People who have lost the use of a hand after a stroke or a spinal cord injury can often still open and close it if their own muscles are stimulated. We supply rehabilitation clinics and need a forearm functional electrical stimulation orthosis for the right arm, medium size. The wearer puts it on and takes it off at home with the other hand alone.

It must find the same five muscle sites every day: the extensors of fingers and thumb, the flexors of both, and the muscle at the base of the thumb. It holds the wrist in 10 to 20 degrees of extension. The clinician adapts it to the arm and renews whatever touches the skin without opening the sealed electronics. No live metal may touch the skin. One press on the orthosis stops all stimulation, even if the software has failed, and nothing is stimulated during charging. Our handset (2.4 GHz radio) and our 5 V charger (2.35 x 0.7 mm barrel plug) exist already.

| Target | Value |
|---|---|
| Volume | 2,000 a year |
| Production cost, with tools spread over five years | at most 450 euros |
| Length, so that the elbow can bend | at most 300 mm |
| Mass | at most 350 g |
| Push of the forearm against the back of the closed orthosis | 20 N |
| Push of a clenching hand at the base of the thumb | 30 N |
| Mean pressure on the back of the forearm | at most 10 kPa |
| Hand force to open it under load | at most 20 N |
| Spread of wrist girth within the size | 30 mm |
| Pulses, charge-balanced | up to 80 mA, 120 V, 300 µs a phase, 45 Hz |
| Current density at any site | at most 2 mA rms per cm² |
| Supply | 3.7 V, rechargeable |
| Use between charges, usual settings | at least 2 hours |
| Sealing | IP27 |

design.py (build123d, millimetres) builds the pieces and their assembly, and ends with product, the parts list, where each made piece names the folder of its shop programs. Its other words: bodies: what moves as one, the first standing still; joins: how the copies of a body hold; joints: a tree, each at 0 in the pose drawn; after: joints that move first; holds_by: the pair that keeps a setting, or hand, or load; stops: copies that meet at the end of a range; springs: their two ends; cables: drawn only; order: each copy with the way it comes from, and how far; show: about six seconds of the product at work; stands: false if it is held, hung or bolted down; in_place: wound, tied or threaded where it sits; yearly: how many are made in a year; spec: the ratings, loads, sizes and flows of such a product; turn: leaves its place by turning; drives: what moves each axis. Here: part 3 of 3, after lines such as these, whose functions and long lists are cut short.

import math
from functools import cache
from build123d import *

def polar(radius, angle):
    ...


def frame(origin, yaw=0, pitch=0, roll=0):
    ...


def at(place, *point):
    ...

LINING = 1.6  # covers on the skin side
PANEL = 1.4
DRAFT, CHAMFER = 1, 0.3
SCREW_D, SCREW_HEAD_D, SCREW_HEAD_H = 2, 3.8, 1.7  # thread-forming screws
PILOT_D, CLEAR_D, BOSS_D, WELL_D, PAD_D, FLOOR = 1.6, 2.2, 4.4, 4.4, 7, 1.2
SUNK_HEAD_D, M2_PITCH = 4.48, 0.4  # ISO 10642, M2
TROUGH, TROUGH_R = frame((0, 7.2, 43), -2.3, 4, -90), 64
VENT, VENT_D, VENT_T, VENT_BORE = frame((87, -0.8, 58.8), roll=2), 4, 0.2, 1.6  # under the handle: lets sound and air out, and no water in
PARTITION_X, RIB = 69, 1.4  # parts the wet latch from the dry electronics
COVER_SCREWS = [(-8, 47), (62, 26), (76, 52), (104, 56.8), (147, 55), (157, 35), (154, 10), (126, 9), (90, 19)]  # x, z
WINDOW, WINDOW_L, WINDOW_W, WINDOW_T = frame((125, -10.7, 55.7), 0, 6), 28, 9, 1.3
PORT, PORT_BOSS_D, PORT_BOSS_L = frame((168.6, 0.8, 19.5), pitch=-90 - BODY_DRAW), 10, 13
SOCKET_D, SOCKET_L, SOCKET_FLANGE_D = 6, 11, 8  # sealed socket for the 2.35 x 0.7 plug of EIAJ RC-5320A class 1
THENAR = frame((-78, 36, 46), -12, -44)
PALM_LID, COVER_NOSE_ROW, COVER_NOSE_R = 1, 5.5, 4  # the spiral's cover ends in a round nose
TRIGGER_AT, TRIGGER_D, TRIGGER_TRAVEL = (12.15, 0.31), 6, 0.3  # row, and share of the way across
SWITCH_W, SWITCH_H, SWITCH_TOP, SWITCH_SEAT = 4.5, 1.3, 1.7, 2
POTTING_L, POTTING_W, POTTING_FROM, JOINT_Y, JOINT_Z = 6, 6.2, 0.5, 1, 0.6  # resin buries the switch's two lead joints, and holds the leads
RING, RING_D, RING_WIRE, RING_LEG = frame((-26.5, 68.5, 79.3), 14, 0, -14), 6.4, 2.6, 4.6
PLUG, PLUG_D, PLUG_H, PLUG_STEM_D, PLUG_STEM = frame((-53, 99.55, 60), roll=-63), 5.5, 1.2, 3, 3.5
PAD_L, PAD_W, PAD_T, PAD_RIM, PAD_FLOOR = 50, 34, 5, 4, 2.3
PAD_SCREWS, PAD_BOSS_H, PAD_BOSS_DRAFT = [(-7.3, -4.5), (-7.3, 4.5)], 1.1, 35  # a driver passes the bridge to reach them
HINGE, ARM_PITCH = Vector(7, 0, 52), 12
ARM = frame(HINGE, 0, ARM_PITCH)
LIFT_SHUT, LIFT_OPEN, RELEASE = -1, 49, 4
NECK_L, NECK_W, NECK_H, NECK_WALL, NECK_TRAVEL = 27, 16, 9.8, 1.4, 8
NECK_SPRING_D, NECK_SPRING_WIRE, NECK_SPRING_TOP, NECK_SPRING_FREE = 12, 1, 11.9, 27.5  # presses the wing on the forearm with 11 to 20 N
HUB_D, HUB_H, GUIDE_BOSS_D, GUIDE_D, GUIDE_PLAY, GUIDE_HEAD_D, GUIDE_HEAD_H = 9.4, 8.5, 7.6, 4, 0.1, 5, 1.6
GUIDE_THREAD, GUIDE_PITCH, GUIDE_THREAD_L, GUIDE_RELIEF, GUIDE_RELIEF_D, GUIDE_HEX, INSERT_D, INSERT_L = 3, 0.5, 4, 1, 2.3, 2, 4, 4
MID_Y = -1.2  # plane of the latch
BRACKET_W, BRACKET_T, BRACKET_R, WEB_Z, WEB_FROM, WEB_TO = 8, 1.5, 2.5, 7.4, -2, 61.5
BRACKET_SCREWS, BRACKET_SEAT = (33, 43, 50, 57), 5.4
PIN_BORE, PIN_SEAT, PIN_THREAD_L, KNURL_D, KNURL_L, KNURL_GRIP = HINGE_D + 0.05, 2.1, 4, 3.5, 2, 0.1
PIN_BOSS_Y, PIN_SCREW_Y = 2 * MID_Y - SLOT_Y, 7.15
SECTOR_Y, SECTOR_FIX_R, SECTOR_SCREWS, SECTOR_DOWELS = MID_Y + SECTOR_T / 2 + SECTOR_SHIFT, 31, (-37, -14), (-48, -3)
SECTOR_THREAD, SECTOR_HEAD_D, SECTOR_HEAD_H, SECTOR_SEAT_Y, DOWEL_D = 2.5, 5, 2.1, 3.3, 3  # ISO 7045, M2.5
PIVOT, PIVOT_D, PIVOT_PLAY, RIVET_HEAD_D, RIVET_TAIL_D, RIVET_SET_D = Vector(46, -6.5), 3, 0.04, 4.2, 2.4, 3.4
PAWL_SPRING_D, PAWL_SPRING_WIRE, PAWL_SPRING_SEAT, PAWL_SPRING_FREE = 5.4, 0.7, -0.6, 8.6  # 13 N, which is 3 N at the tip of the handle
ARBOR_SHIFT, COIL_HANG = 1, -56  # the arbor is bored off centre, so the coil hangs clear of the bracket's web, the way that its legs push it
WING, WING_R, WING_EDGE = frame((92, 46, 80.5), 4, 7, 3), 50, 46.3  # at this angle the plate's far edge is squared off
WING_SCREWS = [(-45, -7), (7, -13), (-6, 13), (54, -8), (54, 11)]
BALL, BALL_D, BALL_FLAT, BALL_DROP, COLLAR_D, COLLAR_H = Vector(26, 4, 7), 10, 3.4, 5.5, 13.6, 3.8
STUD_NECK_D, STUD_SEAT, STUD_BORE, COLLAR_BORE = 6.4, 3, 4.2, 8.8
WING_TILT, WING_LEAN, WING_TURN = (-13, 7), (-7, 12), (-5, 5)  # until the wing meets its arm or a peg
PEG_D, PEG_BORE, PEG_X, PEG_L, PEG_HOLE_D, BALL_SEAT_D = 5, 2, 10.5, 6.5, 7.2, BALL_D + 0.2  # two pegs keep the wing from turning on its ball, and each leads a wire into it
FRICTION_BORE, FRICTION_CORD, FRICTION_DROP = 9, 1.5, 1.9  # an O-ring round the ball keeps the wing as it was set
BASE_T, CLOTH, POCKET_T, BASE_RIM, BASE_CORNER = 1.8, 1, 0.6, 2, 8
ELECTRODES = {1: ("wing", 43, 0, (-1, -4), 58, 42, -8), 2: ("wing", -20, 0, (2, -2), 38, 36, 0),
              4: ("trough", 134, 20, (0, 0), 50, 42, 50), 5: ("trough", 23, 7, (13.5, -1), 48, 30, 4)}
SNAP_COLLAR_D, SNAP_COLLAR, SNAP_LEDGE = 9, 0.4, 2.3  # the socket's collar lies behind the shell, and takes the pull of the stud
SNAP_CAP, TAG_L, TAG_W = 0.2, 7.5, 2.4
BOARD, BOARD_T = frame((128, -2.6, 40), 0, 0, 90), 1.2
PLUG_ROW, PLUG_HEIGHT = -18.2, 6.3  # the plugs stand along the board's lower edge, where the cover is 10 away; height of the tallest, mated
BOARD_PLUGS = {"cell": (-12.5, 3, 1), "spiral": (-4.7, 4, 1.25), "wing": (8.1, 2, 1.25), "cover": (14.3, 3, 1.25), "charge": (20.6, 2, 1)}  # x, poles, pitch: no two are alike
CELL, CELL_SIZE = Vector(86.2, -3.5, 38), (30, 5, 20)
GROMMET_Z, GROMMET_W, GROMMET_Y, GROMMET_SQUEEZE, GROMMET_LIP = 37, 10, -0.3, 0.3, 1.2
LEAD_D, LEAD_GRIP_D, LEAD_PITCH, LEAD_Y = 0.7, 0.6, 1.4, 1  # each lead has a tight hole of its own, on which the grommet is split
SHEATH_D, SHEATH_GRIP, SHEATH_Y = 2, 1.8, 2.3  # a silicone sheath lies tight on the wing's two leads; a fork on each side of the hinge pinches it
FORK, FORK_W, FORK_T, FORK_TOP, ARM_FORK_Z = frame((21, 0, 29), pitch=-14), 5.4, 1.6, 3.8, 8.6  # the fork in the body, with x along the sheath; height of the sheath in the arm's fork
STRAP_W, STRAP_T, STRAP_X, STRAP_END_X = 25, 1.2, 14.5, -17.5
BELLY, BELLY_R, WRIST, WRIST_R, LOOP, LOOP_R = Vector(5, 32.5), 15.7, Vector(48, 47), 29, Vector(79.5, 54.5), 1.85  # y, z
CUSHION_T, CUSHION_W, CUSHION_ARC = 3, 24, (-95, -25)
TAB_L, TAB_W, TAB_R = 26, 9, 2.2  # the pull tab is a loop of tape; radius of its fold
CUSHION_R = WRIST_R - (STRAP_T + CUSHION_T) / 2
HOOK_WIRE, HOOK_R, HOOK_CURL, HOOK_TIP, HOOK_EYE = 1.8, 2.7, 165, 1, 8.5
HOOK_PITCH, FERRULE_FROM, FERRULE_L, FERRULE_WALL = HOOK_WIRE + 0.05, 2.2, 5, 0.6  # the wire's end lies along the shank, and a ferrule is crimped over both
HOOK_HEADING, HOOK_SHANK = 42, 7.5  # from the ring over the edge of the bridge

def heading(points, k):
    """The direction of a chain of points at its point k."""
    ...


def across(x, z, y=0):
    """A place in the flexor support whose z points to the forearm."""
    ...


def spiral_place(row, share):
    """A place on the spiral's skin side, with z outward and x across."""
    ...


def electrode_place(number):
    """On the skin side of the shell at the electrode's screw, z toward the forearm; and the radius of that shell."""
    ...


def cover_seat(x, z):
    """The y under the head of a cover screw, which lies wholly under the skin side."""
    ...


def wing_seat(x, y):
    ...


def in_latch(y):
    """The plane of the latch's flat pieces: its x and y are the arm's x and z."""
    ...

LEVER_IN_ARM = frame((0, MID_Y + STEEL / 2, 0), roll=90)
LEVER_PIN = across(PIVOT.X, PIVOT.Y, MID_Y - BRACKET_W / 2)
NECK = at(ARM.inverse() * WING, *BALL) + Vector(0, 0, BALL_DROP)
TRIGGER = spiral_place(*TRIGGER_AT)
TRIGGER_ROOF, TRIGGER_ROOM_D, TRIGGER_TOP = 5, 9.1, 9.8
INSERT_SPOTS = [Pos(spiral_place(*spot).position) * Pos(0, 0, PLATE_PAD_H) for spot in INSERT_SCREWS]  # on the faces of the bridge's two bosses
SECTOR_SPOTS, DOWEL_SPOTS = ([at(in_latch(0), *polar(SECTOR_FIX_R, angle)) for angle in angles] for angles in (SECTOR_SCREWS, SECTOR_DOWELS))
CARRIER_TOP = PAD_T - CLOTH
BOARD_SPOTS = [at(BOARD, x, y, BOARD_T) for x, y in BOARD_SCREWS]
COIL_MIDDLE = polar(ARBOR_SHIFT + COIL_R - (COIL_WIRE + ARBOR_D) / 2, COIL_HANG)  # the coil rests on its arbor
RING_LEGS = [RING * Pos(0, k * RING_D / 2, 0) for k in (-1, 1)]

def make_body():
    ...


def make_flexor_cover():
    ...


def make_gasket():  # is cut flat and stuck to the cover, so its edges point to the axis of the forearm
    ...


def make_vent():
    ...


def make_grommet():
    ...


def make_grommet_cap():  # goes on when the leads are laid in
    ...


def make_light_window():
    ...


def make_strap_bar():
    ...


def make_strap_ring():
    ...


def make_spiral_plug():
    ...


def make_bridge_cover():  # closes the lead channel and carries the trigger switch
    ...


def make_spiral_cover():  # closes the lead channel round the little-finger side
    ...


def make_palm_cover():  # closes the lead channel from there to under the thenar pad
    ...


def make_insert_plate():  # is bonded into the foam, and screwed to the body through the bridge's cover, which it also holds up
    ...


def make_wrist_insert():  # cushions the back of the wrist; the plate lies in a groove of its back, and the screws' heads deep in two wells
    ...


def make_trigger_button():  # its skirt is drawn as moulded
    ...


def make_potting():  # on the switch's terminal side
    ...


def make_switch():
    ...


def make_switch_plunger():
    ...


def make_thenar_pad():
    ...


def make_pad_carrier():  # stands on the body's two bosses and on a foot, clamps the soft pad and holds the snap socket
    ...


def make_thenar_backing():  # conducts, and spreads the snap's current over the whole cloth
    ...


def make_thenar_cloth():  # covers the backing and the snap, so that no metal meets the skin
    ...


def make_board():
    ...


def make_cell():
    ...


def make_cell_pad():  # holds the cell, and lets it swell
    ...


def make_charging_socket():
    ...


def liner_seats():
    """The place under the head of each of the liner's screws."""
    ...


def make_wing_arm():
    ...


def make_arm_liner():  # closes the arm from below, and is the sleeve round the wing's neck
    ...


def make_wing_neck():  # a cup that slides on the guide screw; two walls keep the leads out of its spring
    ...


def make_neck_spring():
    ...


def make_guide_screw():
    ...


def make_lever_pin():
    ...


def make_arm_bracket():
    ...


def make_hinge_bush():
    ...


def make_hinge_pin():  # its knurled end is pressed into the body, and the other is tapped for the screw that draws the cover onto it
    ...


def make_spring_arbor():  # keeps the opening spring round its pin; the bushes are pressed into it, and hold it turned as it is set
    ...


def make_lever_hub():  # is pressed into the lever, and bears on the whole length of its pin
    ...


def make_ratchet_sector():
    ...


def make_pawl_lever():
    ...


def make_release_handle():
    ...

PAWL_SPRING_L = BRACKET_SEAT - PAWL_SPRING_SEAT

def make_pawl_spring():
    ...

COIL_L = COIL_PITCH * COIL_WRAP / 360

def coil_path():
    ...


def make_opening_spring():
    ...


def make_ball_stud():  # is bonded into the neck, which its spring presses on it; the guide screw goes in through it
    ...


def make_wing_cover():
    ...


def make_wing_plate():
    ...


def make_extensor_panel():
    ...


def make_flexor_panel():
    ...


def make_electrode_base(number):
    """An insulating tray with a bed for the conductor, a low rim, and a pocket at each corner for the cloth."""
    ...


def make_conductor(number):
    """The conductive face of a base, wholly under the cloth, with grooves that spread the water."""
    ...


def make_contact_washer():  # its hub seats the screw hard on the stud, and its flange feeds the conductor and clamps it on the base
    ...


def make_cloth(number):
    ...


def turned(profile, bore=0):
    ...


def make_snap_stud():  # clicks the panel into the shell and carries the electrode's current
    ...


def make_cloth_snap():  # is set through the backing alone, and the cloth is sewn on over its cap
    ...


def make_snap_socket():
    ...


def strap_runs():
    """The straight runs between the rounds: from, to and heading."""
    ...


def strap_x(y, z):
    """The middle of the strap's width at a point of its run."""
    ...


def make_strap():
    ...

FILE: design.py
def cushion_places(count=8):
    """Along the middle of the cushion, with y the way it runs and z toward the wrist."""
    angles = [CUSHION_ARC[0] + (CUSHION_ARC[1] - CUSHION_ARC[0]) * k / (count - 1) for k in range(count)]
    return [frame((strap_x(p.X, p.Y), p.X, p.Y), roll=angle + 90) for angle in angles for p in [WRIST + polar(CUSHION_R, angle)]]


def make_strap_cushion():
    with BuildPart() as cushion:
        for place in cushion_places():
            with BuildSketch(Plane(place * Rot(X=-90))):
                Rectangle(CUSHION_W, CUSHION_T)
        loft()
    return cushion.part


TAB_LEG = TAB_L - TAB_R - STRAP_T / 2
TAB_TURN = 180 + 2 * math.degrees(math.atan((TAB_R - STRAP_T / 2 - 0.02) / TAB_LEG))  # its two ends meet


def make_pull_tab():
    centre, back = Vector(TAB_L / 2 - TAB_R - STRAP_T / 2, TAB_R + STRAP_T / 2), polar(TAB_LEG, TAB_TURN)
    with BuildPart() as tab:
        with BuildSketch(Plane.XZ):
            with BuildLine():
                folds = [CenterArc(centre, TAB_R + k * STRAP_T / 2, -90, TAB_TURN) for k in (-1, 1)]
                for end, leg in ((0, Vector(-TAB_LEG, 0)), (1, back)):
                    Polyline(folds[0] @ end, folds[0] @ end + leg, folds[1] @ end + leg, folds[1] @ end)
            make_face()
        extrude(amount=TAB_W / 2, both=True)
    return tab.part


@cache
def hook_path():
    """The corners of the hook's wire: its end, which lies along the shank, an eye for the strap, the shank, and an open curl whose tip enters the ring from the hand's side."""
    bar = Vector(STRAP_END_X, LOOP.X, LOOP.Y + LOOP_R - (STRAP_T + HOOK_WIRE) / 2)
    curl = RING_LEGS[1] * Rot(Z=HOOK_HEADING) * Pos(HOOK_R - (RING_WIRE + HOOK_WIRE) / 2, 0, 0.45)
    shoulder, corner = at(curl, HOOK_SHANK, HOOK_R), Vector(-HOOK_R * math.tan(math.radians(HOOK_CURL / 2)), HOOK_R)
    share = HOOK_EYE / math.hypot(shoulder.Y - bar.Y, shoulder.Z - bar.Z)
    apex, along = bar + (shoulder - bar) * share, (shoulder - bar).normalized()
    beside = apex + (Vector(1, 0, 0) - along * along.X).normalized() * HOOK_PITCH
    ends = []
    for side, top in ((1, beside), (-1, apex)):
        run, rise = STRAP_W / 2 - side * (top.X - bar.X), math.hypot(top.Y - bar.Y, top.Z - bar.Z) - HOOK_R
        slope = math.atan2(rise, run) - math.asin(HOOK_R / math.hypot(rise, run))
        ends.append(bar + Vector(side * (STRAP_W / 2 + HOOK_R / math.tan(slope / 2)), 0, 0))
    return [beside + along * (FERRULE_FROM + FERRULE_L), beside, *ends, apex, shoulder, at(curl, *corner), at(curl, *(corner + polar(HOOK_TIP - corner.X, HOOK_CURL - 180)))]


def ferrule_place():
    end, beside, _, _, apex, *_ = hook_path()
    return Plane((beside + apex) / 2, x_dir=beside - apex, z_dir=end - beside).location * Pos(0, 0, FERRULE_FROM)


def make_ferrule():  # as crimped; it closes the hook's eye and covers the wire's end
    with BuildPart() as ferrule:
        with BuildSketch():
            SlotCenterToCenter(HOOK_PITCH, HOOK_WIRE + 2 * FERRULE_WALL)
            SlotCenterToCenter(HOOK_PITCH, HOOK_WIRE, mode=Mode.SUBTRACT)
        extrude(amount=FERRULE_L + CHAMFER)
    return ferrule.part


def make_strap_hook():
    corners = hook_path()
    with BuildPart() as hook:
        with BuildLine() as path:
            end = corners[0]
            for a, b, c in zip(corners, corners[1:], corners[2:]):
                inward, onward = (b - a).normalized(), (c - b).normalized()
                setback = HOOK_R * math.tan(math.radians(inward.get_angle(onward) / 2))
                straight = Line(end, b - inward * setback)
                end = TangentArc(straight @ 1, b + onward * setback, tangent=inward) @ 1
            Line(end, corners[-1])
        with BuildSketch(Plane(corners[0], z_dir=corners[1] - corners[0])):
            Circle(HOOK_WIRE / 2)
        sweep(path=path.line)
    return hook.part

# ---------------------------------------------------------------- Standard parts
def recessed(screw, top):
    """Gives a screw's head its cross recess."""
    with BuildPart() as head:
        add(screw)
        with Locations((0, 0, top)):
            Box(2, 0.5, 1.4, mode=Mode.SUBTRACT)
            Box(0.5, 2, 1.4, mode=Mode.SUBTRACT)
    return head.part


def make_screw(length):
    return recessed(turned([(0.2, -length), (SCREW_D / 2, 1.6 - length), (SCREW_D / 2, 0), (SCREW_HEAD_D / 2, 0), (SCREW_HEAD_D / 2, 0.96), (1.3, 1.66)]), 1.66)


def make_sunk_screw():
    return recessed(turned([(0.8, -5), (1, -4.8), (1, -1.24), (SUNK_HEAD_D / 2, 0)]), 0)


def make_sector_screw():
    head = SECTOR_HEAD_D / 2
    return recessed(turned([(1, -6), (SECTOR_THREAD / 2, -5.75), (SECTOR_THREAD / 2, 0), (head, 0), (head, 1.2), (1.6, SECTOR_HEAD_H)]), SECTOR_HEAD_H)


def make_friction_ring():
    with BuildPart() as ring:
        Torus((FRICTION_BORE + FRICTION_CORD) / 2, FRICTION_CORD / 2)
    return ring.part


def make_insert():
    return turned([(INSERT_D / 2, -INSERT_L), (INSERT_D / 2, 0)], GUIDE_THREAD)


# ---------------------------------------------------------------- Assembly
FLIP = Rot(X=180)
PLACES = {number: electrode_place(number)[0] for number in ELECTRODES}
THENAR_SNAP = THENAR * Pos(0, 0, CARRIER_TOP)
SOCKETS = [PLACES[1], PLACES[2], PLACES[4] * Rot(Z=180), PLACES[5] * Rot(Z=180), THENAR_SNAP * Rot(Z=90)]  # each is turned with its tag toward its lead
IN_NECK = ARM * Pos(NECK)
COIL = in_latch(MID_Y + COIL_L / 2) * Pos(COIL_MIDDLE)
TAB_RUN = strap_runs()[-1]
TAB_SPOT = TAB_RUN[1] + polar(-TAB_W / 2, TAB_RUN[2]) + polar(STRAP_T / 2, TAB_RUN[2] + 90)
TAB = frame((strap_x(TAB_SPOT.X, TAB_SPOT.Y) + STRAP_W / 2 - 2, TAB_SPOT.X, TAB_SPOT.Y), roll=TAB_RUN[2])

if __name__ == "__main__":
    screw_5, screw_6 = make_screw(5), make_screw(6)
    bush, snap_stud, snap_socket, sunk_screw = make_hinge_bush(), make_snap_stud(), make_snap_socket(), make_sunk_screw()
    cell_pad, washer, sector_screw = make_cell_pad(), make_contact_washer(), make_sector_screw()
    assembly = Compound(children=[
        Pos() * make_body(),  # Body-1
        Pos() * make_flexor_cover(),  # Flexor cover-1
        TROUGH * make_gasket(),  # Gasket-1
        Pos() * make_grommet(),  # Lead grommet-1
        Pos() * make_grommet_cap(),  # Grommet cap-1
        VENT * make_vent(),  # Vent membrane-1
        WINDOW * make_light_window(),  # Light window-1
        Pos() * make_strap_bar(),  # Strap bar-1
        RING * make_strap_ring(),  # Strap ring-1
        PLUG * make_spiral_plug(),  # Spiral plug-1
        Pos() * make_bridge_cover(),  # Bridge cover-1
        Pos() * make_spiral_cover(),  # Spiral cover-1
        Pos() * make_palm_cover(),  # Palm cover-1
        Pos() * make_wrist_insert(),  # Wrist insert-1
        Pos() * make_insert_plate(),  # Insert plate-1
        TRIGGER * make_trigger_button(),  # Trigger button-1
        TRIGGER * Pos(0, 0, SWITCH_SEAT) * make_switch(),  # Trigger switch-1
        TRIGGER * Pos(0, 0, SWITCH_SEAT) * make_switch_plunger(),  # Switch plunger-1
        TRIGGER * Pos(0, 0, SWITCH_SEAT) * make_potting(),  # Switch potting-1
        THENAR * make_thenar_pad(),  # Thenar pad-1
        THENAR * make_pad_carrier(),  # Pad carrier-1
        THENAR_SNAP * make_thenar_backing(),  # Thenar backing-1
        THENAR * Pos(0, 0, PAD_T) * make_thenar_cloth(),  # Thenar cloth-1
        THENAR_SNAP * make_cloth_snap(),  # Cloth snap-1
        BOARD * make_board(),  # Stimulator board-1
        Pos(CELL) * make_cell(),  # Cell-1
        *[across(CELL.X, CELL.Z, CELL.Y) * side * Pos(0, 0, CELL_SIZE[1] / 2) * cell_pad for side in (FLIP, Pos())],  # Cell pad
        PORT * make_charging_socket(),  # Charging socket-1
        in_latch(SECTOR_Y) * make_ratchet_sector(),  # Ratchet sector-1
        across(HINGE.X, HINGE.Z, PIN_BOSS_Y + PIN_SEAT) * make_hinge_pin(),  # Hinge pin-1
        across(HINGE.X, HINGE.Z, PIN_SCREW_Y) * sunk_screw,  # Hinge screw-1
        COIL * make_opening_spring(),  # Opening spring-1
        in_latch(MID_Y) * Rot(Z=COIL_HANG) * Pos(ARBOR_SHIFT, 0) * make_spring_arbor(),  # Spring arbor-1
        ARM * make_wing_arm(),  # Wing arm-1
        ARM * make_arm_liner(),  # Arm liner-1
        ARM * make_arm_bracket(),  # Arm bracket-1
        *[ARM * across(0, 0, MID_Y) * side * Pos(0, 0, -BRACKET_W / 2) * bush for side in (Pos(), FLIP)],  # Hinge bush
        ARM * LEVER_IN_ARM * make_pawl_lever(),  # Pawl lever-1
        ARM * make_release_handle(),  # Release handle-1
        ARM * LEVER_PIN * make_lever_pin(),  # Lever pin-1
        ARM * across(PIVOT.X, PIVOT.Y, MID_Y) * make_lever_hub(),  # Lever hub-1
        ARM * Pos(BRACKET_SCREWS[-1], MID_Y, PAWL_SPRING_SEAT) * make_pawl_spring(),  # Pawl spring-1
        IN_NECK * Pos(0, 0, HUB_H) * FLIP * make_insert(),  # Neck insert-1
        IN_NECK * make_guide_screw(),  # Guide screw-1
        IN_NECK * Pos(0, 0, LINING) * make_neck_spring(),  # Neck spring-1
        IN_NECK * make_wing_neck(),  # Wing neck-1
        IN_NECK * Pos(0, 0, -BALL_DROP) * make_ball_stud(),  # Ball stud-1
        WING * make_wing_cover(),  # Wing cover-1
        WING * make_wing_plate(),  # Wing plate-1
        WING * Pos(BALL) * Pos(0, 0, -FRICTION_DROP) * make_friction_ring(),  # Friction ring-1
        WING * make_extensor_panel(),  # Extensor panel-1
        Pos() * make_flexor_panel(),  # Flexor panel-1
        PLACES[1] * make_electrode_base(1),  # Finger extensor base-1
        PLACES[2] * make_electrode_base(2),  # Thumb extensor base-1
        PLACES[4] * make_electrode_base(4),  # Finger flexor base-1
        PLACES[5] * make_electrode_base(5),  # Thumb flexor base-1
        PLACES[1] * make_conductor(1),  # Finger extensor conductor-1
        PLACES[2] * make_conductor(2),  # Thumb extensor conductor-1
        PLACES[4] * make_conductor(4),  # Finger flexor conductor-1
        PLACES[5] * make_conductor(5),  # Thumb flexor conductor-1
        PLACES[1] * make_cloth(1),  # Finger extensor cloth-1
        PLACES[2] * make_cloth(2),  # Thumb extensor cloth-1
        PLACES[4] * make_cloth(4),  # Finger flexor cloth-1
        PLACES[5] * make_cloth(5),  # Thumb flexor cloth-1
        *[place * snap_stud for place in PLACES.values()],  # Snap stud
        *[place * snap_socket for place in SOCKETS],  # Snap socket
        *[place * Pos(0, 0, PANEL + BASE_T) * washer for place in PLACES.values()],  # Contact washer
        *[place * Pos(0, 0, PANEL + BASE_T) * sunk_screw for place in PLACES.values()],  # Electrode screw
        Pos() * make_strap(),  # Wrist strap-1
        Pos() * make_strap_cushion(),  # Strap cushion-1
        TAB * make_pull_tab(),  # Pull tab-1
        Pos() * make_strap_hook(),  # Strap hook-1
        ferrule_place() * make_ferrule(),  # Hook ferrule-1
        *[across(x, z, cover_seat(x, z)) * screw_6 for x, z in COVER_SCREWS],  # Cover screw
        *[across(p.X, p.Z, p.Y + BOARD_T) * screw_5 for p in BOARD_SPOTS],  # Board screw
        *[across(p.X, p.Z, SECTOR_SEAT_Y) * sector_screw for p in SECTOR_SPOTS],  # Sector screw
        *[ARM * Pos(x, MID_Y, BRACKET_SEAT) * FLIP * screw_6 for x in BRACKET_SCREWS],  # Bracket screw
        *[ARM * seat * FLIP * screw_6 for seat in liner_seats()],  # Liner screw
        *[WING * Pos(x, y, wing_seat(x, y)) * FLIP * screw_5 for x, y in WING_SCREWS],  # Wing screw
        *[THENAR * Pos(x, y, PAD_FLOOR) * screw_5 for x, y in PAD_SCREWS],  # Pad screw
        *[spot * Pos(0, 0, -FLOOR) * FLIP * screw_5 for spot in INSERT_SPOTS],  # Insert screw
    ])


def copies(name, count, first=1):
    return [f"{name}-{k}" for k in range(first, first + count)]


def way(place, x=0, y=0, z=1):
    """A direction of a place, in the product's frame."""
    return tuple(at(place, x, y, z) - place.position)


def made(name, material, finish, **more):
    return {name: {"folder": name.lower().replace(" ", "_"), "material": material, "finish": finish, **more}}


def put(names, direction=None, travel=30):
    step = {"put": [names] if isinstance(names, str) else names}
    return {**step, "from": direction, "travel": travel} if direction else step


GREY, PURPLE, DARK = "#c9ccc8 plastic", "#7a7ba3 plastic", "#3b3d46 plastic"
MUSCLES = {1: "Finger extensor", 2: "Thumb extensor", 4: "Finger flexor", 5: "Thumb flexor"}
SNAPS = {number: k for k, number in enumerate(ELECTRODES, 1)}
INWARD, OUTWARD, ARM_DOWN, WING_DOWN = (0, 1, 0), (0, -1, 0), way(ARM, z=-1), way(WING, z=-1)
LIFT_TOUCH = round(math.degrees(NECK_TRAVEL / NECK.X))  # here the wing meets the forearm
PAWL_SEATS = [tuple(at(ARM, BRACKET_SCREWS[-1], MID_Y, z)) for z in (PAWL_SPRING_SEAT, PAWL_SPRING_SEAT + PAWL_SPRING_L)]


def lead(colour, *stretches, diameter=LEAD_D, stuff="plastic"):
    """One stranded lead, or a sheath; each stretch is a body and points that move with it."""
    bodies, points = zip(*((body, Vector(point)) for body, *points in stretches for point in points))
    return {"d": diameter, "finish": f"{colour} {stuff}",
            "through": [[body, tuple(point), tuple(heading(points, k))] for k, (body, point) in enumerate(zip(bodies, points))]}


def pole(name, number, side=0):
    """From a pad, straight out of the top of its plug, and over toward one end of the board or toward the keel; pole 1 is nearest the elbow."""
    x, poles, pitch = BOARD_PLUGS[name]
    x += ((poles + 1) / 2 - number) * pitch
    return [at(BOARD, x, PLUG_ROW, z) for z in (-0.3, -PLUG_HEIGHT)] + [at(BOARD, x + 2 * side, PLUG_ROW - 1.5, -PLUG_HEIGHT - 2.4)]


def to_latch(name, number, hole):
    """From a plug along the keel, past the cell and through one of the grommet's six holes."""
    start = pole(name, number, -1)
    z, drop = GROMMET_Z + (hole - 2.5) * LEAD_PITCH, (hole - 2.5) * 0.9
    keel = [(x, 5.6 - 0.5 * drop, 17.2 + drop) for x in (start[-1].X - 7, 117)] if start[-1].X > 127 else [(start[-1].X - 4, 5.6 - 0.5 * drop, 19.5 + drop)]
    return [*start, *keel, (109, 4.4 - 0.3 * drop, 24 + drop), (102, 1.9, 33 + drop), (94, 1.2, z), *((PARTITION_X + x, LEAD_Y, z) for x in (8, 3, -1.5, -4))]


def under_ratchet(hole):
    """On from the grommet along the keel, clear of the pawl."""
    drop = (hole - 2.5) * 0.9
    return [(55, 2.6, 32.2 + drop), (42, 4.4, 25.6 + drop)]


def to_spiral(drop):
    return [(21, 4.9, 26.4 + drop), (4, 3.2, 31.4 + drop), (-11, 3.5, 41.5 + drop)]


def in_channel(*spots):
    return [at(spiral_place(row, share), 0, 0, height) for row, share, height in spots]


def snap_tag(socket, *approach):
    """By way of points in a snap socket's own frame, onto its tag."""
    return [at(SOCKETS[socket - 1], *point) for point in (*approach, (TAG_L - TAG_W / 2, 0, -SNAP_LEDGE - SNAP_COLLAR - LEAD_D / 2))]


def over_hinge(s=0):
    """The sheath's way, or a lead's so far beside its middle: under the ratchet, through the body's fork, in a slack loop under the hinge, up beside the bracket's spine,
    through the arm's fork, and along the arm until the liner covers it. Between the forks it only bends."""
    fixed = [(60, 1.6, 38), (54, 2.2, 34.8), (42, 2.9, 28.6), (32, 2.6, 27), *(at(FORK, x, SHEATH_Y, 0) for x in (3, 0, -3)), (12.5, 2, 30.8), (8.4, 1.6, 33.8), (7.4, 1.2, 38), (10.6, 0.9, 42.2)]
    moving = [(8.4, 1.1, -9), (14.4, 1.6, -7), (18.2, SHEATH_Y, -2), (20.8, SHEATH_Y, 3.8), (26, SHEATH_Y, 7.8), *((BRACKET_SCREWS[0] + x, SHEATH_Y + CHAMFER, ARM_FORK_Z) for x in (-1.5, 1.5)),
              (42, 4.1, 9.3), (50, 6.5, 10.8), (57, 7.2, 13.7), (62, 7.9, 15.4), (68, 10.3, 17.2)]
    return [("frame", *(Vector(p) + (0, s, 0) for p in fixed)), ("arm", *(at(ARM * Pos(0, s, 0), *p) for p in moving))]


def to_wing(side):
    """In the sheath over the hinge, on along the arm, over the neck's rim and down a peg; a loop lets the wing's plate lie open."""
    s = side * LEAD_D / 2
    in_arm = [(76, 17 + s, 20.8), (85, 26 + s, 24.8), (94, 35 + s, 27.8)]
    in_head = [(-12, -16, 9), (-2, -16, 9), (6, -12, 9.6)] if side > 0 else [(-21, -9, 7.9), (-16, -8, 9.6)]
    in_neck = [*([(8.6, -7, 10.6), (9.8, -2.6, 9.8)] if side > 0 else [(-12, -5, 10.9), (-10.6, -1.4, 9.2)]), *((side * PEG_X, 0, z) for z in (5, 0, -PEG_L))]
    in_wing = [(-6, -5.5, -3.4), (-5, -11, -3.2), (1, -14, -3.2), (5.5, -10, -3.2), (8.5, -7, -3.2), (12.5, -6.4, -3.2), (15, -3.2, -3.2), (12, 0, -3.1)] if side > 0 else [(33, -3.6, -3.2), (30, -9, -3.2), (24, -9, -3.2), (22, -2, -3), (20, 5, -3), (15, 4.5, -3), (12, 0, -2.9)]
    return [("frame", *to_latch("wing", 1 if side > 0 else 2, 4 + (side > 0))), *over_hinge(s), ("arm", *(at(ARM, *p) for p in in_arm), *(at(IN_NECK, *p) for p in in_head)),
            ("neck", *(at(IN_NECK, *p) for p in in_neck)), ("wing", *snap_tag(1 if side > 0 else 2, *in_wing))]


CABLES = [
    *(lead(colour, ("frame", *pole("cell", 2 + k, -1), (108.5 - k, 5.8 - k / 2, 19.8 - k / 2), (104.5, 3.6 - k, 23.5), (103.6, 0.6 - k, 28.5), (103.4 - k / 2, -1.8, 34.5 + k), (CELL.X + CELL_SIZE[0] / 2, CELL.Y, CELL.Z + 1.5 * k)))
      for k, colour in ((-1, "red"), (0, "black"), (1, "white"))),
    *(lead(colour, ("frame", *pole("charge", number), (149.4 - number, 5.6, 16.6), (147 - number, 2.4, 14.4), (149 - number, -0.8, 14.2 + number / 2), (152.5, 0, 15 + number), at(PORT, 3 - 2 * number, 0, -SOCKET_L)))
      for number, colour in ((1, "red"), (2, "black"))),
    lead("blue", *to_wing(1)), lead("green", *to_wing(-1)), lead("black", *over_hinge(), diameter=SHEATH_D, stuff="rubber"),
    # the cover's two leads are long enough for it to lie open beside the body while they are plugged in
    lead("orange", ("frame", *pole("cover", 3, 1), (147, 7, 18.5), (153, 5.5, 23), (151, 2.2, 33), (146, 0.4, 41), (136, 0.2, 45), (124, 0.4, 42), (120, 1.6, 35), *snap_tag(3, (11, 0, -3.1)))),
    lead("yellow", ("frame", *to_latch("cover", 1, 3), *under_ratchet(3), (30, 5, 26.6), (16, 4.9, 28.8), (7.5, 4.2, 29.6), (4, 4, 32.6), *snap_tag(4, (16, 0, -3.2), (12, 0, -3.1)))),
    lead("brown", ("frame", *to_latch("spiral", 1, 2), *under_ratchet(2), *to_spiral(-0.4), *in_channel(
        (14.5, 0.6, 4.5), (13.5, 0.66, 3.3), (13, 0.7, 2.4), (12.5, 0.74, 2.1), (12, 0.74, 2), *((row, 0.68, 2) for row in (11.2, 10.5, 9.8)), *((row, 0.58, 2.5) for row in (9, 8, 7)), (6.5, 0.53, 2.4), (6, 0.5, 2.2), (5.5, 0.5, 1.9), (5.1, 0.5, 1.7),
        *((row, 0.5, 1.45) for row in (4.5, 4, 3.5, 3, 2.6))), *snap_tag(5))),
    *(lead("grey", ("frame", *to_latch("spiral", 3 + (k < 0), int(k > 0)), *under_ratchet(int(k > 0)), *to_spiral(-1.8 + 0.45 * k), *in_channel(
        (14.5, 0.68 - 0.03 * k, 4), (13.6, 0.56 - 0.03 * k, 3.5), (12.9, 0.62 - 0.03 * k, 3)),
        *(at(TRIGGER, x, y + k * JOINT_Y, SWITCH_SEAT + JOINT_Z) for x, y in ((9.2 - 0.5 * k, 2.6), (POTTING_FROM + POTTING_L, 0), (4.5, 0), (SWITCH_W / 2, 0))))) for k in (1, -1)),
]

product = {
    "name": "Hand orthosis, right, medium",
    "yearly": 2000,
    "pieces": {
        **made("Body", "PA6-GF30", GREY),
        **made("Flexor cover", "PA6-GF30", GREY), **made("Bridge cover", "PA6-GF30", GREY), **made("Spiral cover", "PA6-GF30", GREY), **made("Palm cover", "PA6-GF30", GREY),
        **made("Strap bar", "PA6-GF30", GREY), **made("Strap ring", "PA6-GF30", GREY),
        **made("Wing arm", "PA6-GF30", GREY), **made("Arm liner", "PA6-GF30", GREY), **made("Wing neck", "PA6-GF30", GREY),
        **made("Wing cover", "ABS", GREY), **made("Wing plate", "ABS", GREY),
        **made("Release handle", "ABS", "#666791 plastic"), **made("Light window", "PC", "#1b1d1b plastic"),
        **made("Extensor panel", "TPU", PURPLE), **made("Flexor panel", "TPU", PURPLE),
        **made("Gasket", "foam", "#b4b7b5 rubber"),  # closed-cell silicone sponge, soft grade
        **made("Lead grommet", "silicone", "black rubber"), **made("Grommet cap", "silicone", "black rubber"),
        **made("Trigger button", "silicone", "black rubber"), **made("Spiral plug", "silicone", "#8797b8 rubber"),
        **made("Thenar pad", "silicone", "#7f8fbd rubber"), **made("Pad carrier", "PA6-GF30", "#7f8fbd plastic"),
        **made("Thenar backing", "fabric", "#9a9c9e fabric"),  # knitted from silver-plated yarn, so that it conducts
        **made("Wrist insert", "foam", "#83819a foam"), **made("Insert plate", "ABS", "#83819a plastic"), **made("Cell pad", "foam", "black foam"),
        **{k: v for muscle in MUSCLES.values() for k, v in made(f"{muscle} base", "silicone", "#55575c rubber").items()},  # unfilled, so that it insulates
        **{k: v for muscle in MUSCLES.values() for k, v in made(f"{muscle} conductor", "silicone", "#7d7f84 rubber").items()},  # filled with carbon, so that it conducts
        **{k: v for muscle in (*MUSCLES.values(), "Thenar") for k, v in made(f"{muscle} cloth", "felt", "#e2e1da felt").items()},  # nonwoven viscose, used wet
        **made("Arm bracket", "stainless steel 420", "stainless steel"),
        **made("Ratchet sector", "stainless steel 420", "blackened steel"), **made("Pawl lever", "stainless steel 420", "blackened steel"),
        **made("Hinge pin", "stainless steel 303", "stainless steel"), **made("Ball stud", "stainless steel 303", "stainless steel"),
        **made("Guide screw", "stainless steel 303", "stainless steel", threads=[
            {"male": True, "d": GUIDE_THREAD, "pitch": GUIDE_PITCH, "from": [0, 0, HUB_H + GUIDE_RELIEF], "to": [0, 0, HUB_H + GUIDE_THREAD_L]}]),
        **made("Lever pin", "stainless steel 304", "stainless steel", set=True), **made("Lever hub", "phosphor bronze", "bronze"),
        **made("Snap stud", "stainless steel 316", "stainless steel"), **made("Contact washer", "stainless steel 316", "stainless steel"),
        **made("Hinge bush", "phosphor bronze", "bronze"), **made("Spring arbor", "acetal (POM)", "white plastic"),
        **made("Opening spring", "stainless spring steel 301", "stainless steel"),
        **made("Pawl spring", "stainless steel 304", "stainless steel"), **made("Neck spring", "stainless steel 304", "stainless steel"),
        **made("Strap hook", "stainless spring steel 301", "stainless steel"),
        **made("Wrist strap", "fabric", "#24262f fabric"), **made("Pull tab", "fabric", "#1f3f9a fabric"), **made("Strap cushion", "foam", "black foam"),  # the strap is hook-and-loop webbing
        **made("Stimulator board", "FR4", "green"),
        "Cell": {"bought": "lithium-ion pouch cell 502030, 3.7 V 280 mAh, with protection circuit, thermistor and 3-pole plug", "finish": "aluminium", "grams": 6},
        "Charging socket": {"bought": "sealed DC socket 2.35 x 0.7, 5 V 1 A, IP67, with 2-pole plug", "finish": DARK, "grams": 1},
        "Trigger switch": {"bought": "sealed tactile switch 4.5 x 4.5 x 1.7, 12 V 50 mA, 1.6 N, spring return", "finish": "black plastic", "grams": 0.1},
        "Switch plunger": {"bought": "sealed tactile switch 4.5 x 4.5 x 1.7, 12 V 50 mA, 1.6 N, spring return", "finish": "black plastic", "grams": 0.02},
        "Switch potting": {"bought": "two-part epoxy potting resin, thixotropic, 0.03 ml", "finish": "black plastic", "grams": 0.03},
        "Hook ferrule": {"bought": "open-barrel crimp ferrule for two 1.8 wires, stainless 304", "finish": "stainless steel", "grams": 0.3},
        "Snap socket": {"bought": "spring clip socket for 4 mm medical snap, closed end, with collar and tinned solder tag", "finish": "stainless steel", "grams": 0.4},
        "Cloth snap": {"bought": "4 mm medical snap stud with eyelet", "finish": "stainless steel", "grams": 0.3},
        "Friction ring": {"bought": "ORING 9x1.5"},
        "Vent membrane": {"bought": "adhesive acoustic vent, ePTFE membrane 4 / 1.6, IP67", "finish": "white fabric", "grams": 0.01},
        "Neck insert": {"bought": "INSERT M3x4"}, "Sector screw": {"bought": "ISO7045 M2.5x6 A2 with locking patch", "finish": "stainless steel"},
        **{name: {"bought": "ISO10642 M2x5 A4 with locking patch", "finish": "stainless steel"} for name in ("Electrode screw", "Hinge screw")},
        "Cover screw": {"bought": "TAPPING 2x6 A2 sealing screw, with an O-ring in the head", "finish": "stainless steel"},
        **{name: {"bought": "TAPPING 2x6 A2", "finish": "stainless steel"} for name in ("Liner screw", "Bracket screw")},
        **{name: {"bought": "TAPPING 2x5 A2", "finish": "stainless steel"} for name in ("Board screw", "Wing screw", "Pad screw", "Insert screw")},
    },
    "bodies": {
        "frame": ["Body-1"],
        "arm": ["Wing arm-1", "Arm liner-1", "Arm bracket-1", "Lever pin-1", "Neck insert-1", "Guide screw-1", "Pawl spring-1", "Neck spring-1", "Spring arbor-1",
                *copies("Hinge bush", 2), *copies("Bracket screw", len(BRACKET_SCREWS)), *copies("Liner screw", 3)],
        "handle": ["Pawl lever-1", "Lever hub-1", "Release handle-1"],
        "neck": ["Wing neck-1", "Ball stud-1"],
        "wing": ["Wing cover-1", "Wing plate-1", "Friction ring-1", "Extensor panel-1", *copies("Wing screw", len(WING_SCREWS)),
                 *(f"{MUSCLES[n]} {part}-1" for n in (1, 2) for part in ("base", "conductor", "cloth")),
                 *copies("Snap stud", 2), *copies("Snap socket", 2), *copies("Contact washer", 2), *copies("Electrode screw", 2)],
        "trigger": ["Trigger button-1", "Switch plunger-1"],
    },
    "joins": [
        *([name, "Body-1", "glue"] for name in ("Light window-1", "Strap bar-1", "Strap ring-1", "Bridge cover-1", "Spiral cover-1", "Palm cover-1", "Charging socket-1", "Vent membrane-1")),
        *([pad, "Cell-1", "glue"] for pad in copies("Cell pad", 2)), ["Gasket-1", "Flexor cover-1", "glue"],  # they are self-adhesive
        ["Spiral plug-1", "Body-1", "snap"], ["Wrist insert-1", "Insert plate-1", "glue"], ["Trigger switch-1", "Bridge cover-1", "glue"], ["Switch potting-1", "Bridge cover-1", "glue"],
        ["Lever pin-1", "Arm bracket-1", "stake"], ["Lever hub-1", "Pawl lever-1", "press"], ["Hinge pin-1", "Body-1", "press"], ["Ball stud-1", "Wing neck-1", "glue"],
        ["Neck insert-1", "Wing arm-1", "press"],  # knurled and set by heat
        *([bush, seat, "press"] for bush in copies("Hinge bush", 2) for seat in ("Arm bracket-1", "Spring arbor-1")),
        ["Release handle-1", "Pawl lever-1", "overmould"],
        *([f"Snap socket-{k}", shell, "glue"] for k, shell in enumerate(["Wing plate-1"] * 2 + ["Flexor cover-1"] * 2 + ["Pad carrier-1"], 1)),
        *([f"Snap stud-{k}", f"Snap socket-{k}", "snap"] for k in SNAPS.values()),
        ["Cloth snap-1", "Snap socket-5", "snap"], ["Cloth snap-1", "Thenar backing-1", "crimp"], ["Thenar cloth-1", "Thenar backing-1", "sew"],
        ["Wrist strap-1", "Strap bar-1", "tie"],  # folded back round the bar, and closed at any length by its hook-and-loop faces
        ["Wrist strap-1", "Strap hook-1", "tie"],  # a sleeve that is sewn round the wire
        ["Strap hook-1", "Strap ring-1", "linked"],  # an open hook, which the strap's pull keeps in
        ["Hook ferrule-1", "Strap hook-1", "crimp"], ["Strap cushion-1", "Wrist strap-1", "sew"], ["Pull tab-1", "Wrist strap-1", "sew"],
    ],
    "joints": [
        {"name": "lift", "type": "hinge", "on": "frame", "moves": "arm", "at": tuple(HINGE), "axis": OUTWARD, "range": [LIFT_SHUT, LIFT_OPEN],
         "after": {"release": RELEASE}, "holds_by": ["Pawl lever-1", "Ratchet sector-1"]},
        {"name": "release", "type": "hinge", "on": "arm", "moves": "handle", "at": tuple(at(in_latch(MID_Y), *PIVOT)), "axis": OUTWARD, "range": [0, RELEASE]},
        {"name": "follow", "type": "slide", "on": "arm", "moves": "neck", "at": tuple(at(IN_NECK, 0, 0, STUD_SEAT)), "axis": ARM_DOWN, "range": [0, NECK_TRAVEL],
         "holds_by": "load"},  # the forearm pushes it in against its spring
        {"name": "seat", "type": "ball", "on": "neck", "moves": "wing", "at": tuple(at(WING, *BALL)), "axis": way(WING),
         "range": {"tilt": WING_TILT, "lean": WING_LEAN, "turn": WING_TURN}, "holds_by": ["Ball stud-1", "Friction ring-1"]},
        {"name": "trigger", "type": "slide", "on": "frame", "moves": "trigger", "at": tuple(at(TRIGGER, 0, 0, TRIGGER_ROOF)), "axis": way(TRIGGER, z=-1),
         "range": [0, TRIGGER_TRAVEL], "holds_by": ["Switch plunger-1", "Trigger switch-1"]},  # it keeps no setting: the switch's own dome pushes it back
    ],
    "stops": [
        {"joint": "lift", "at": LIFT_SHUT, "between": ["Wing arm-1", "Body-1"]}, {"joint": "lift", "at": LIFT_OPEN, "between": ["Pawl lever-1", "Ratchet sector-1"]},
        {"joint": "release", "at": 0, "between": ["Pawl lever-1", "Ratchet sector-1"]}, {"joint": "release", "at": RELEASE, "between": ["Release handle-1", "Wing arm-1"]},
        {"joint": "follow", "at": 0, "between": ["Wing neck-1", "Wing arm-1"]}, {"joint": "follow", "at": NECK_TRAVEL, "between": ["Ball stud-1", "Guide screw-1"]},
        {"joint": "trigger", "at": 0, "between": ["Trigger button-1", "Body-1"]}, {"joint": "trigger", "at": TRIGGER_TRAVEL, "between": ["Switch plunger-1", "Trigger switch-1"]},
    ],
    "springs": [
        {"copy": "Opening spring-1", "from": ["frame", tuple(at(COIL, *(coil_path()[0] @ 0)))], "to": ["arm", tuple(at(COIL, *(coil_path()[2] @ 1)))]},
        {"copy": "Pawl spring-1", "from": ["handle", PAWL_SEATS[0]], "to": ["arm", PAWL_SEATS[1]]},
        {"copy": "Neck spring-1", "from": ["neck", tuple(at(IN_NECK, 0, 0, LINING))], "to": ["arm", tuple(at(IN_NECK, 0, 0, NECK_SPRING_TOP))]},
    ],
    # Rails: the cell gives 3.7 V, 0.1 A (0.25 A at full output) through F1; the socket gives 5 V, 0.15 A to the charger through F2; 3 V, 20 mA feeds radio and lights;
    # the converter gives 120 V for pulses of 80 mA. Each of the five electrodes has a half-bridge with a diode in its upper leg, a blocking capacitor and one lead; the wing's two share a sheath.
    # The trigger's two leads, the adapter and over-voltage clear a latch that stops the converter and all pulses. Cell, socket, wing, cover and spiral each have a keyed plug. There is no motor, brake or encoder.
    "cables": CABLES,
    "order": [
        put("Body-1"), put(["Light window-1", "Strap bar-1"], OUTWARD), put("Strap ring-1", way(RING)), put("Spiral plug-1", way(PLUG)),
        put("Charging socket-1", way(PORT)), put("Trigger button-1", way(TRIGGER, z=-1), 15),
        {"group": "bridge", "steps": [put("Bridge cover-1"), put(["Trigger switch-1", "Switch plunger-1"], way(TRIGGER), 15), {"put": ["Switch potting-1"], "in_place": "poured"}]},
        put("Spiral cover-1", (0.5, -0.86, 0), 12), put("Palm cover-1", way(spiral_place(COVER_NOSE_ROW, 0.5), z=-1), 8), put("@bridge", (0.05, 0.28, -0.96), 15),
        {"group": "cell", "steps": [put("Cell-1"), put("Cell pad-1", OUTWARD), put("Cell pad-2", INWARD)]},
        put(["Vent membrane-1", "Stimulator board-1"], INWARD, 35), put("@cell", INWARD, 35), put("Lead grommet-1", INWARD), put(copies("Board screw", 3), INWARD),
        {"group": "lever", "steps": [put("Pawl lever-1"), put("Lever hub-1", OUTWARD), put("Release handle-1", way(ARM, 1, 0, 0), 40)]},
        {"group": "coil", "steps": [put("Opening spring-1"), put("Spring arbor-1", INWARD)]},
        {"group": "arm", "steps": [
            put("Wing arm-1"), put("Neck insert-1", ARM_DOWN), put("Arm liner-1", ARM_DOWN, 40), put(copies("Liner screw", 3), ARM_DOWN), put("Arm bracket-1", ARM_DOWN, 40),
            put(copies("Bracket screw", len(BRACKET_SCREWS)), ARM_DOWN), put("Pawl spring-1", ARM_DOWN), put("@lever", ARM_DOWN, 40),
            put("Lever pin-1", OUTWARD), put("@coil", ARM_DOWN), put("Hinge bush-1", OUTWARD), put("Hinge bush-2", INWARD)]},
        put("@arm", (0, 0, 1), 60), put("Hinge pin-1", INWARD), put("Grommet cap-1", INWARD),
        {"group": "cover", "steps": [
            put("Flexor cover-1"), put("Snap socket-3", way(PLACES[4], z=-1)), put("Snap socket-4", way(PLACES[5], z=-1)),
            put("Ratchet sector-1", OUTWARD), put(copies("Sector screw", 2), INWARD), put("Gasket-1", OUTWARD, 35)]},
        {"put": ["@cover"], "path": [(0, 40, 0), (20, 0, -40)]},  # one grip pinches handle and arm, and keeps the arm down; the hinge pin and the bosses lead the cover in
        put([*copies("Cover screw", len(COVER_SCREWS)), "Hinge screw-1"], INWARD),
        {"group": "neck", "steps": [put("Wing neck-1"), put("Wing cover-1", ARM_DOWN), put("Ball stud-1", ARM_DOWN), put("Neck spring-1", way(ARM))]},
        put("@neck", ARM_DOWN, 15), put("Guide screw-1", ARM_DOWN),  # the leads are passed down the pegs first; the screw goes in with thread locker
        {"group": "plate", "steps": [put("Wing plate-1"), put(copies("Snap socket", 2), way(WING)), put("Friction ring-1", way(WING))]},
        put("@plate", WING_DOWN, 20), put(copies("Wing screw", len(WING_SCREWS)), WING_DOWN, 15),
        {"group": "insert", "steps": [put("Insert plate-1"), put("Wrist insert-1", (0, 0, -1), 15)]}, put("@insert", (0, 0, -1), 15), put(copies("Insert screw", 2), (0, 0, -1), 15),
        {"group": "carrier", "steps": [put("Pad carrier-1"), put("Snap socket-5", way(THENAR, z=-1))]},
        put("Thenar pad-1", way(THENAR), 15), put("@carrier", way(THENAR), 15), put(copies("Pad screw", 2), way(THENAR), 15),

        *(step for panel, numbers, direction in (("Extensor", (1, 2), WING_DOWN), ("Flexor", (4, 5), INWARD)) for step in (
            {"group": panel, "steps": [put(f"{panel} panel-1"), *(s for n in numbers for s in (
                put(f"Snap stud-{SNAPS[n]}", way(PLACES[n], z=-1)), put(f"{MUSCLES[n]} base-1", way(PLACES[n])), put(f"{MUSCLES[n]} conductor-1", way(PLACES[n])),
                put(f"Contact washer-{SNAPS[n]}", way(PLACES[n])), put(f"Electrode screw-{SNAPS[n]}", way(PLACES[n]))))]},
            put(f"@{panel}", direction, 15))),
        *({"put": [f"{muscle} cloth-1"], "in_place": "threaded"} for muscle in MUSCLES.values()),  # their corners are tucked under the pockets
        {"group": "thenar", "steps": [put("Thenar backing-1"), put("Cloth snap-1", way(THENAR)), put("Thenar cloth-1", way(THENAR))]}, put("@thenar", way(THENAR), 15),
        {"group": "hook", "steps": [put("Strap hook-1"), {"put": ["Hook ferrule-1"], "in_place": "wound"}]},  # the open ferrule is rolled shut round both wires
        {"put": ["@hook"], "turn": {"at": tuple(at(RING_LEGS[1], -1.5, 2, 0.4)), "axis": (0, 0, -1), "angle": 15}, "path": [(-3.2, -0.6, 0.7), (-3, 10, 0), (10, 25, 0)]},
        {"put": ["Wrist strap-1"], "in_place": "threaded"}, put("Strap cushion-1", (0, -0.5, 0.87), 10), put("Pull tab-1", way(TAB)),
    ],
    "show": [
        {"move": {"release": RELEASE}, "seconds": 0.4}, {"move": {"follow": NECK_TRAVEL, "lift": LIFT_TOUCH}, "seconds": 0.3}, {"move": {"lift": LIFT_OPEN}, "seconds": 1.2},
        {"move": {"seat.tilt": WING_TILT[1]}, "seconds": 0.4}, {"move": {"seat.tilt": 0, "seat.lean": WING_LEAN[1]}, "seconds": 0.4}, {"move": {"seat.lean": 0}, "seconds": 0.3},
        {"move": {"lift": LIFT_TOUCH}, "seconds": 1.2}, {"move": {"lift": 0, "follow": 0}, "seconds": 0.5}, {"move": {"release": 0}, "seconds": 0.3},
        {"move": {"trigger": TRIGGER_TRAVEL}, "seconds": 0.3}, {"move": {"trigger": 0}, "seconds": 0.2}, {"light": True, "seconds": 1},
    ],
    "drives": [],  # every axis is moved by hand; the wearer's muscles do the work
    "stands": False,
    "spec": {"size": [274, None, None], "grams": 300, "volts": 3.7, "ip": 27, "loads": [  # the forearm under the latched wing, and a clenching hand
        {"on": "Wing plate-1", "newtons": 20, "way": way(WING)}, {"on": "Thenar pad-1", "newtons": 30, "way": way(THENAR, z=-1)}]},
}
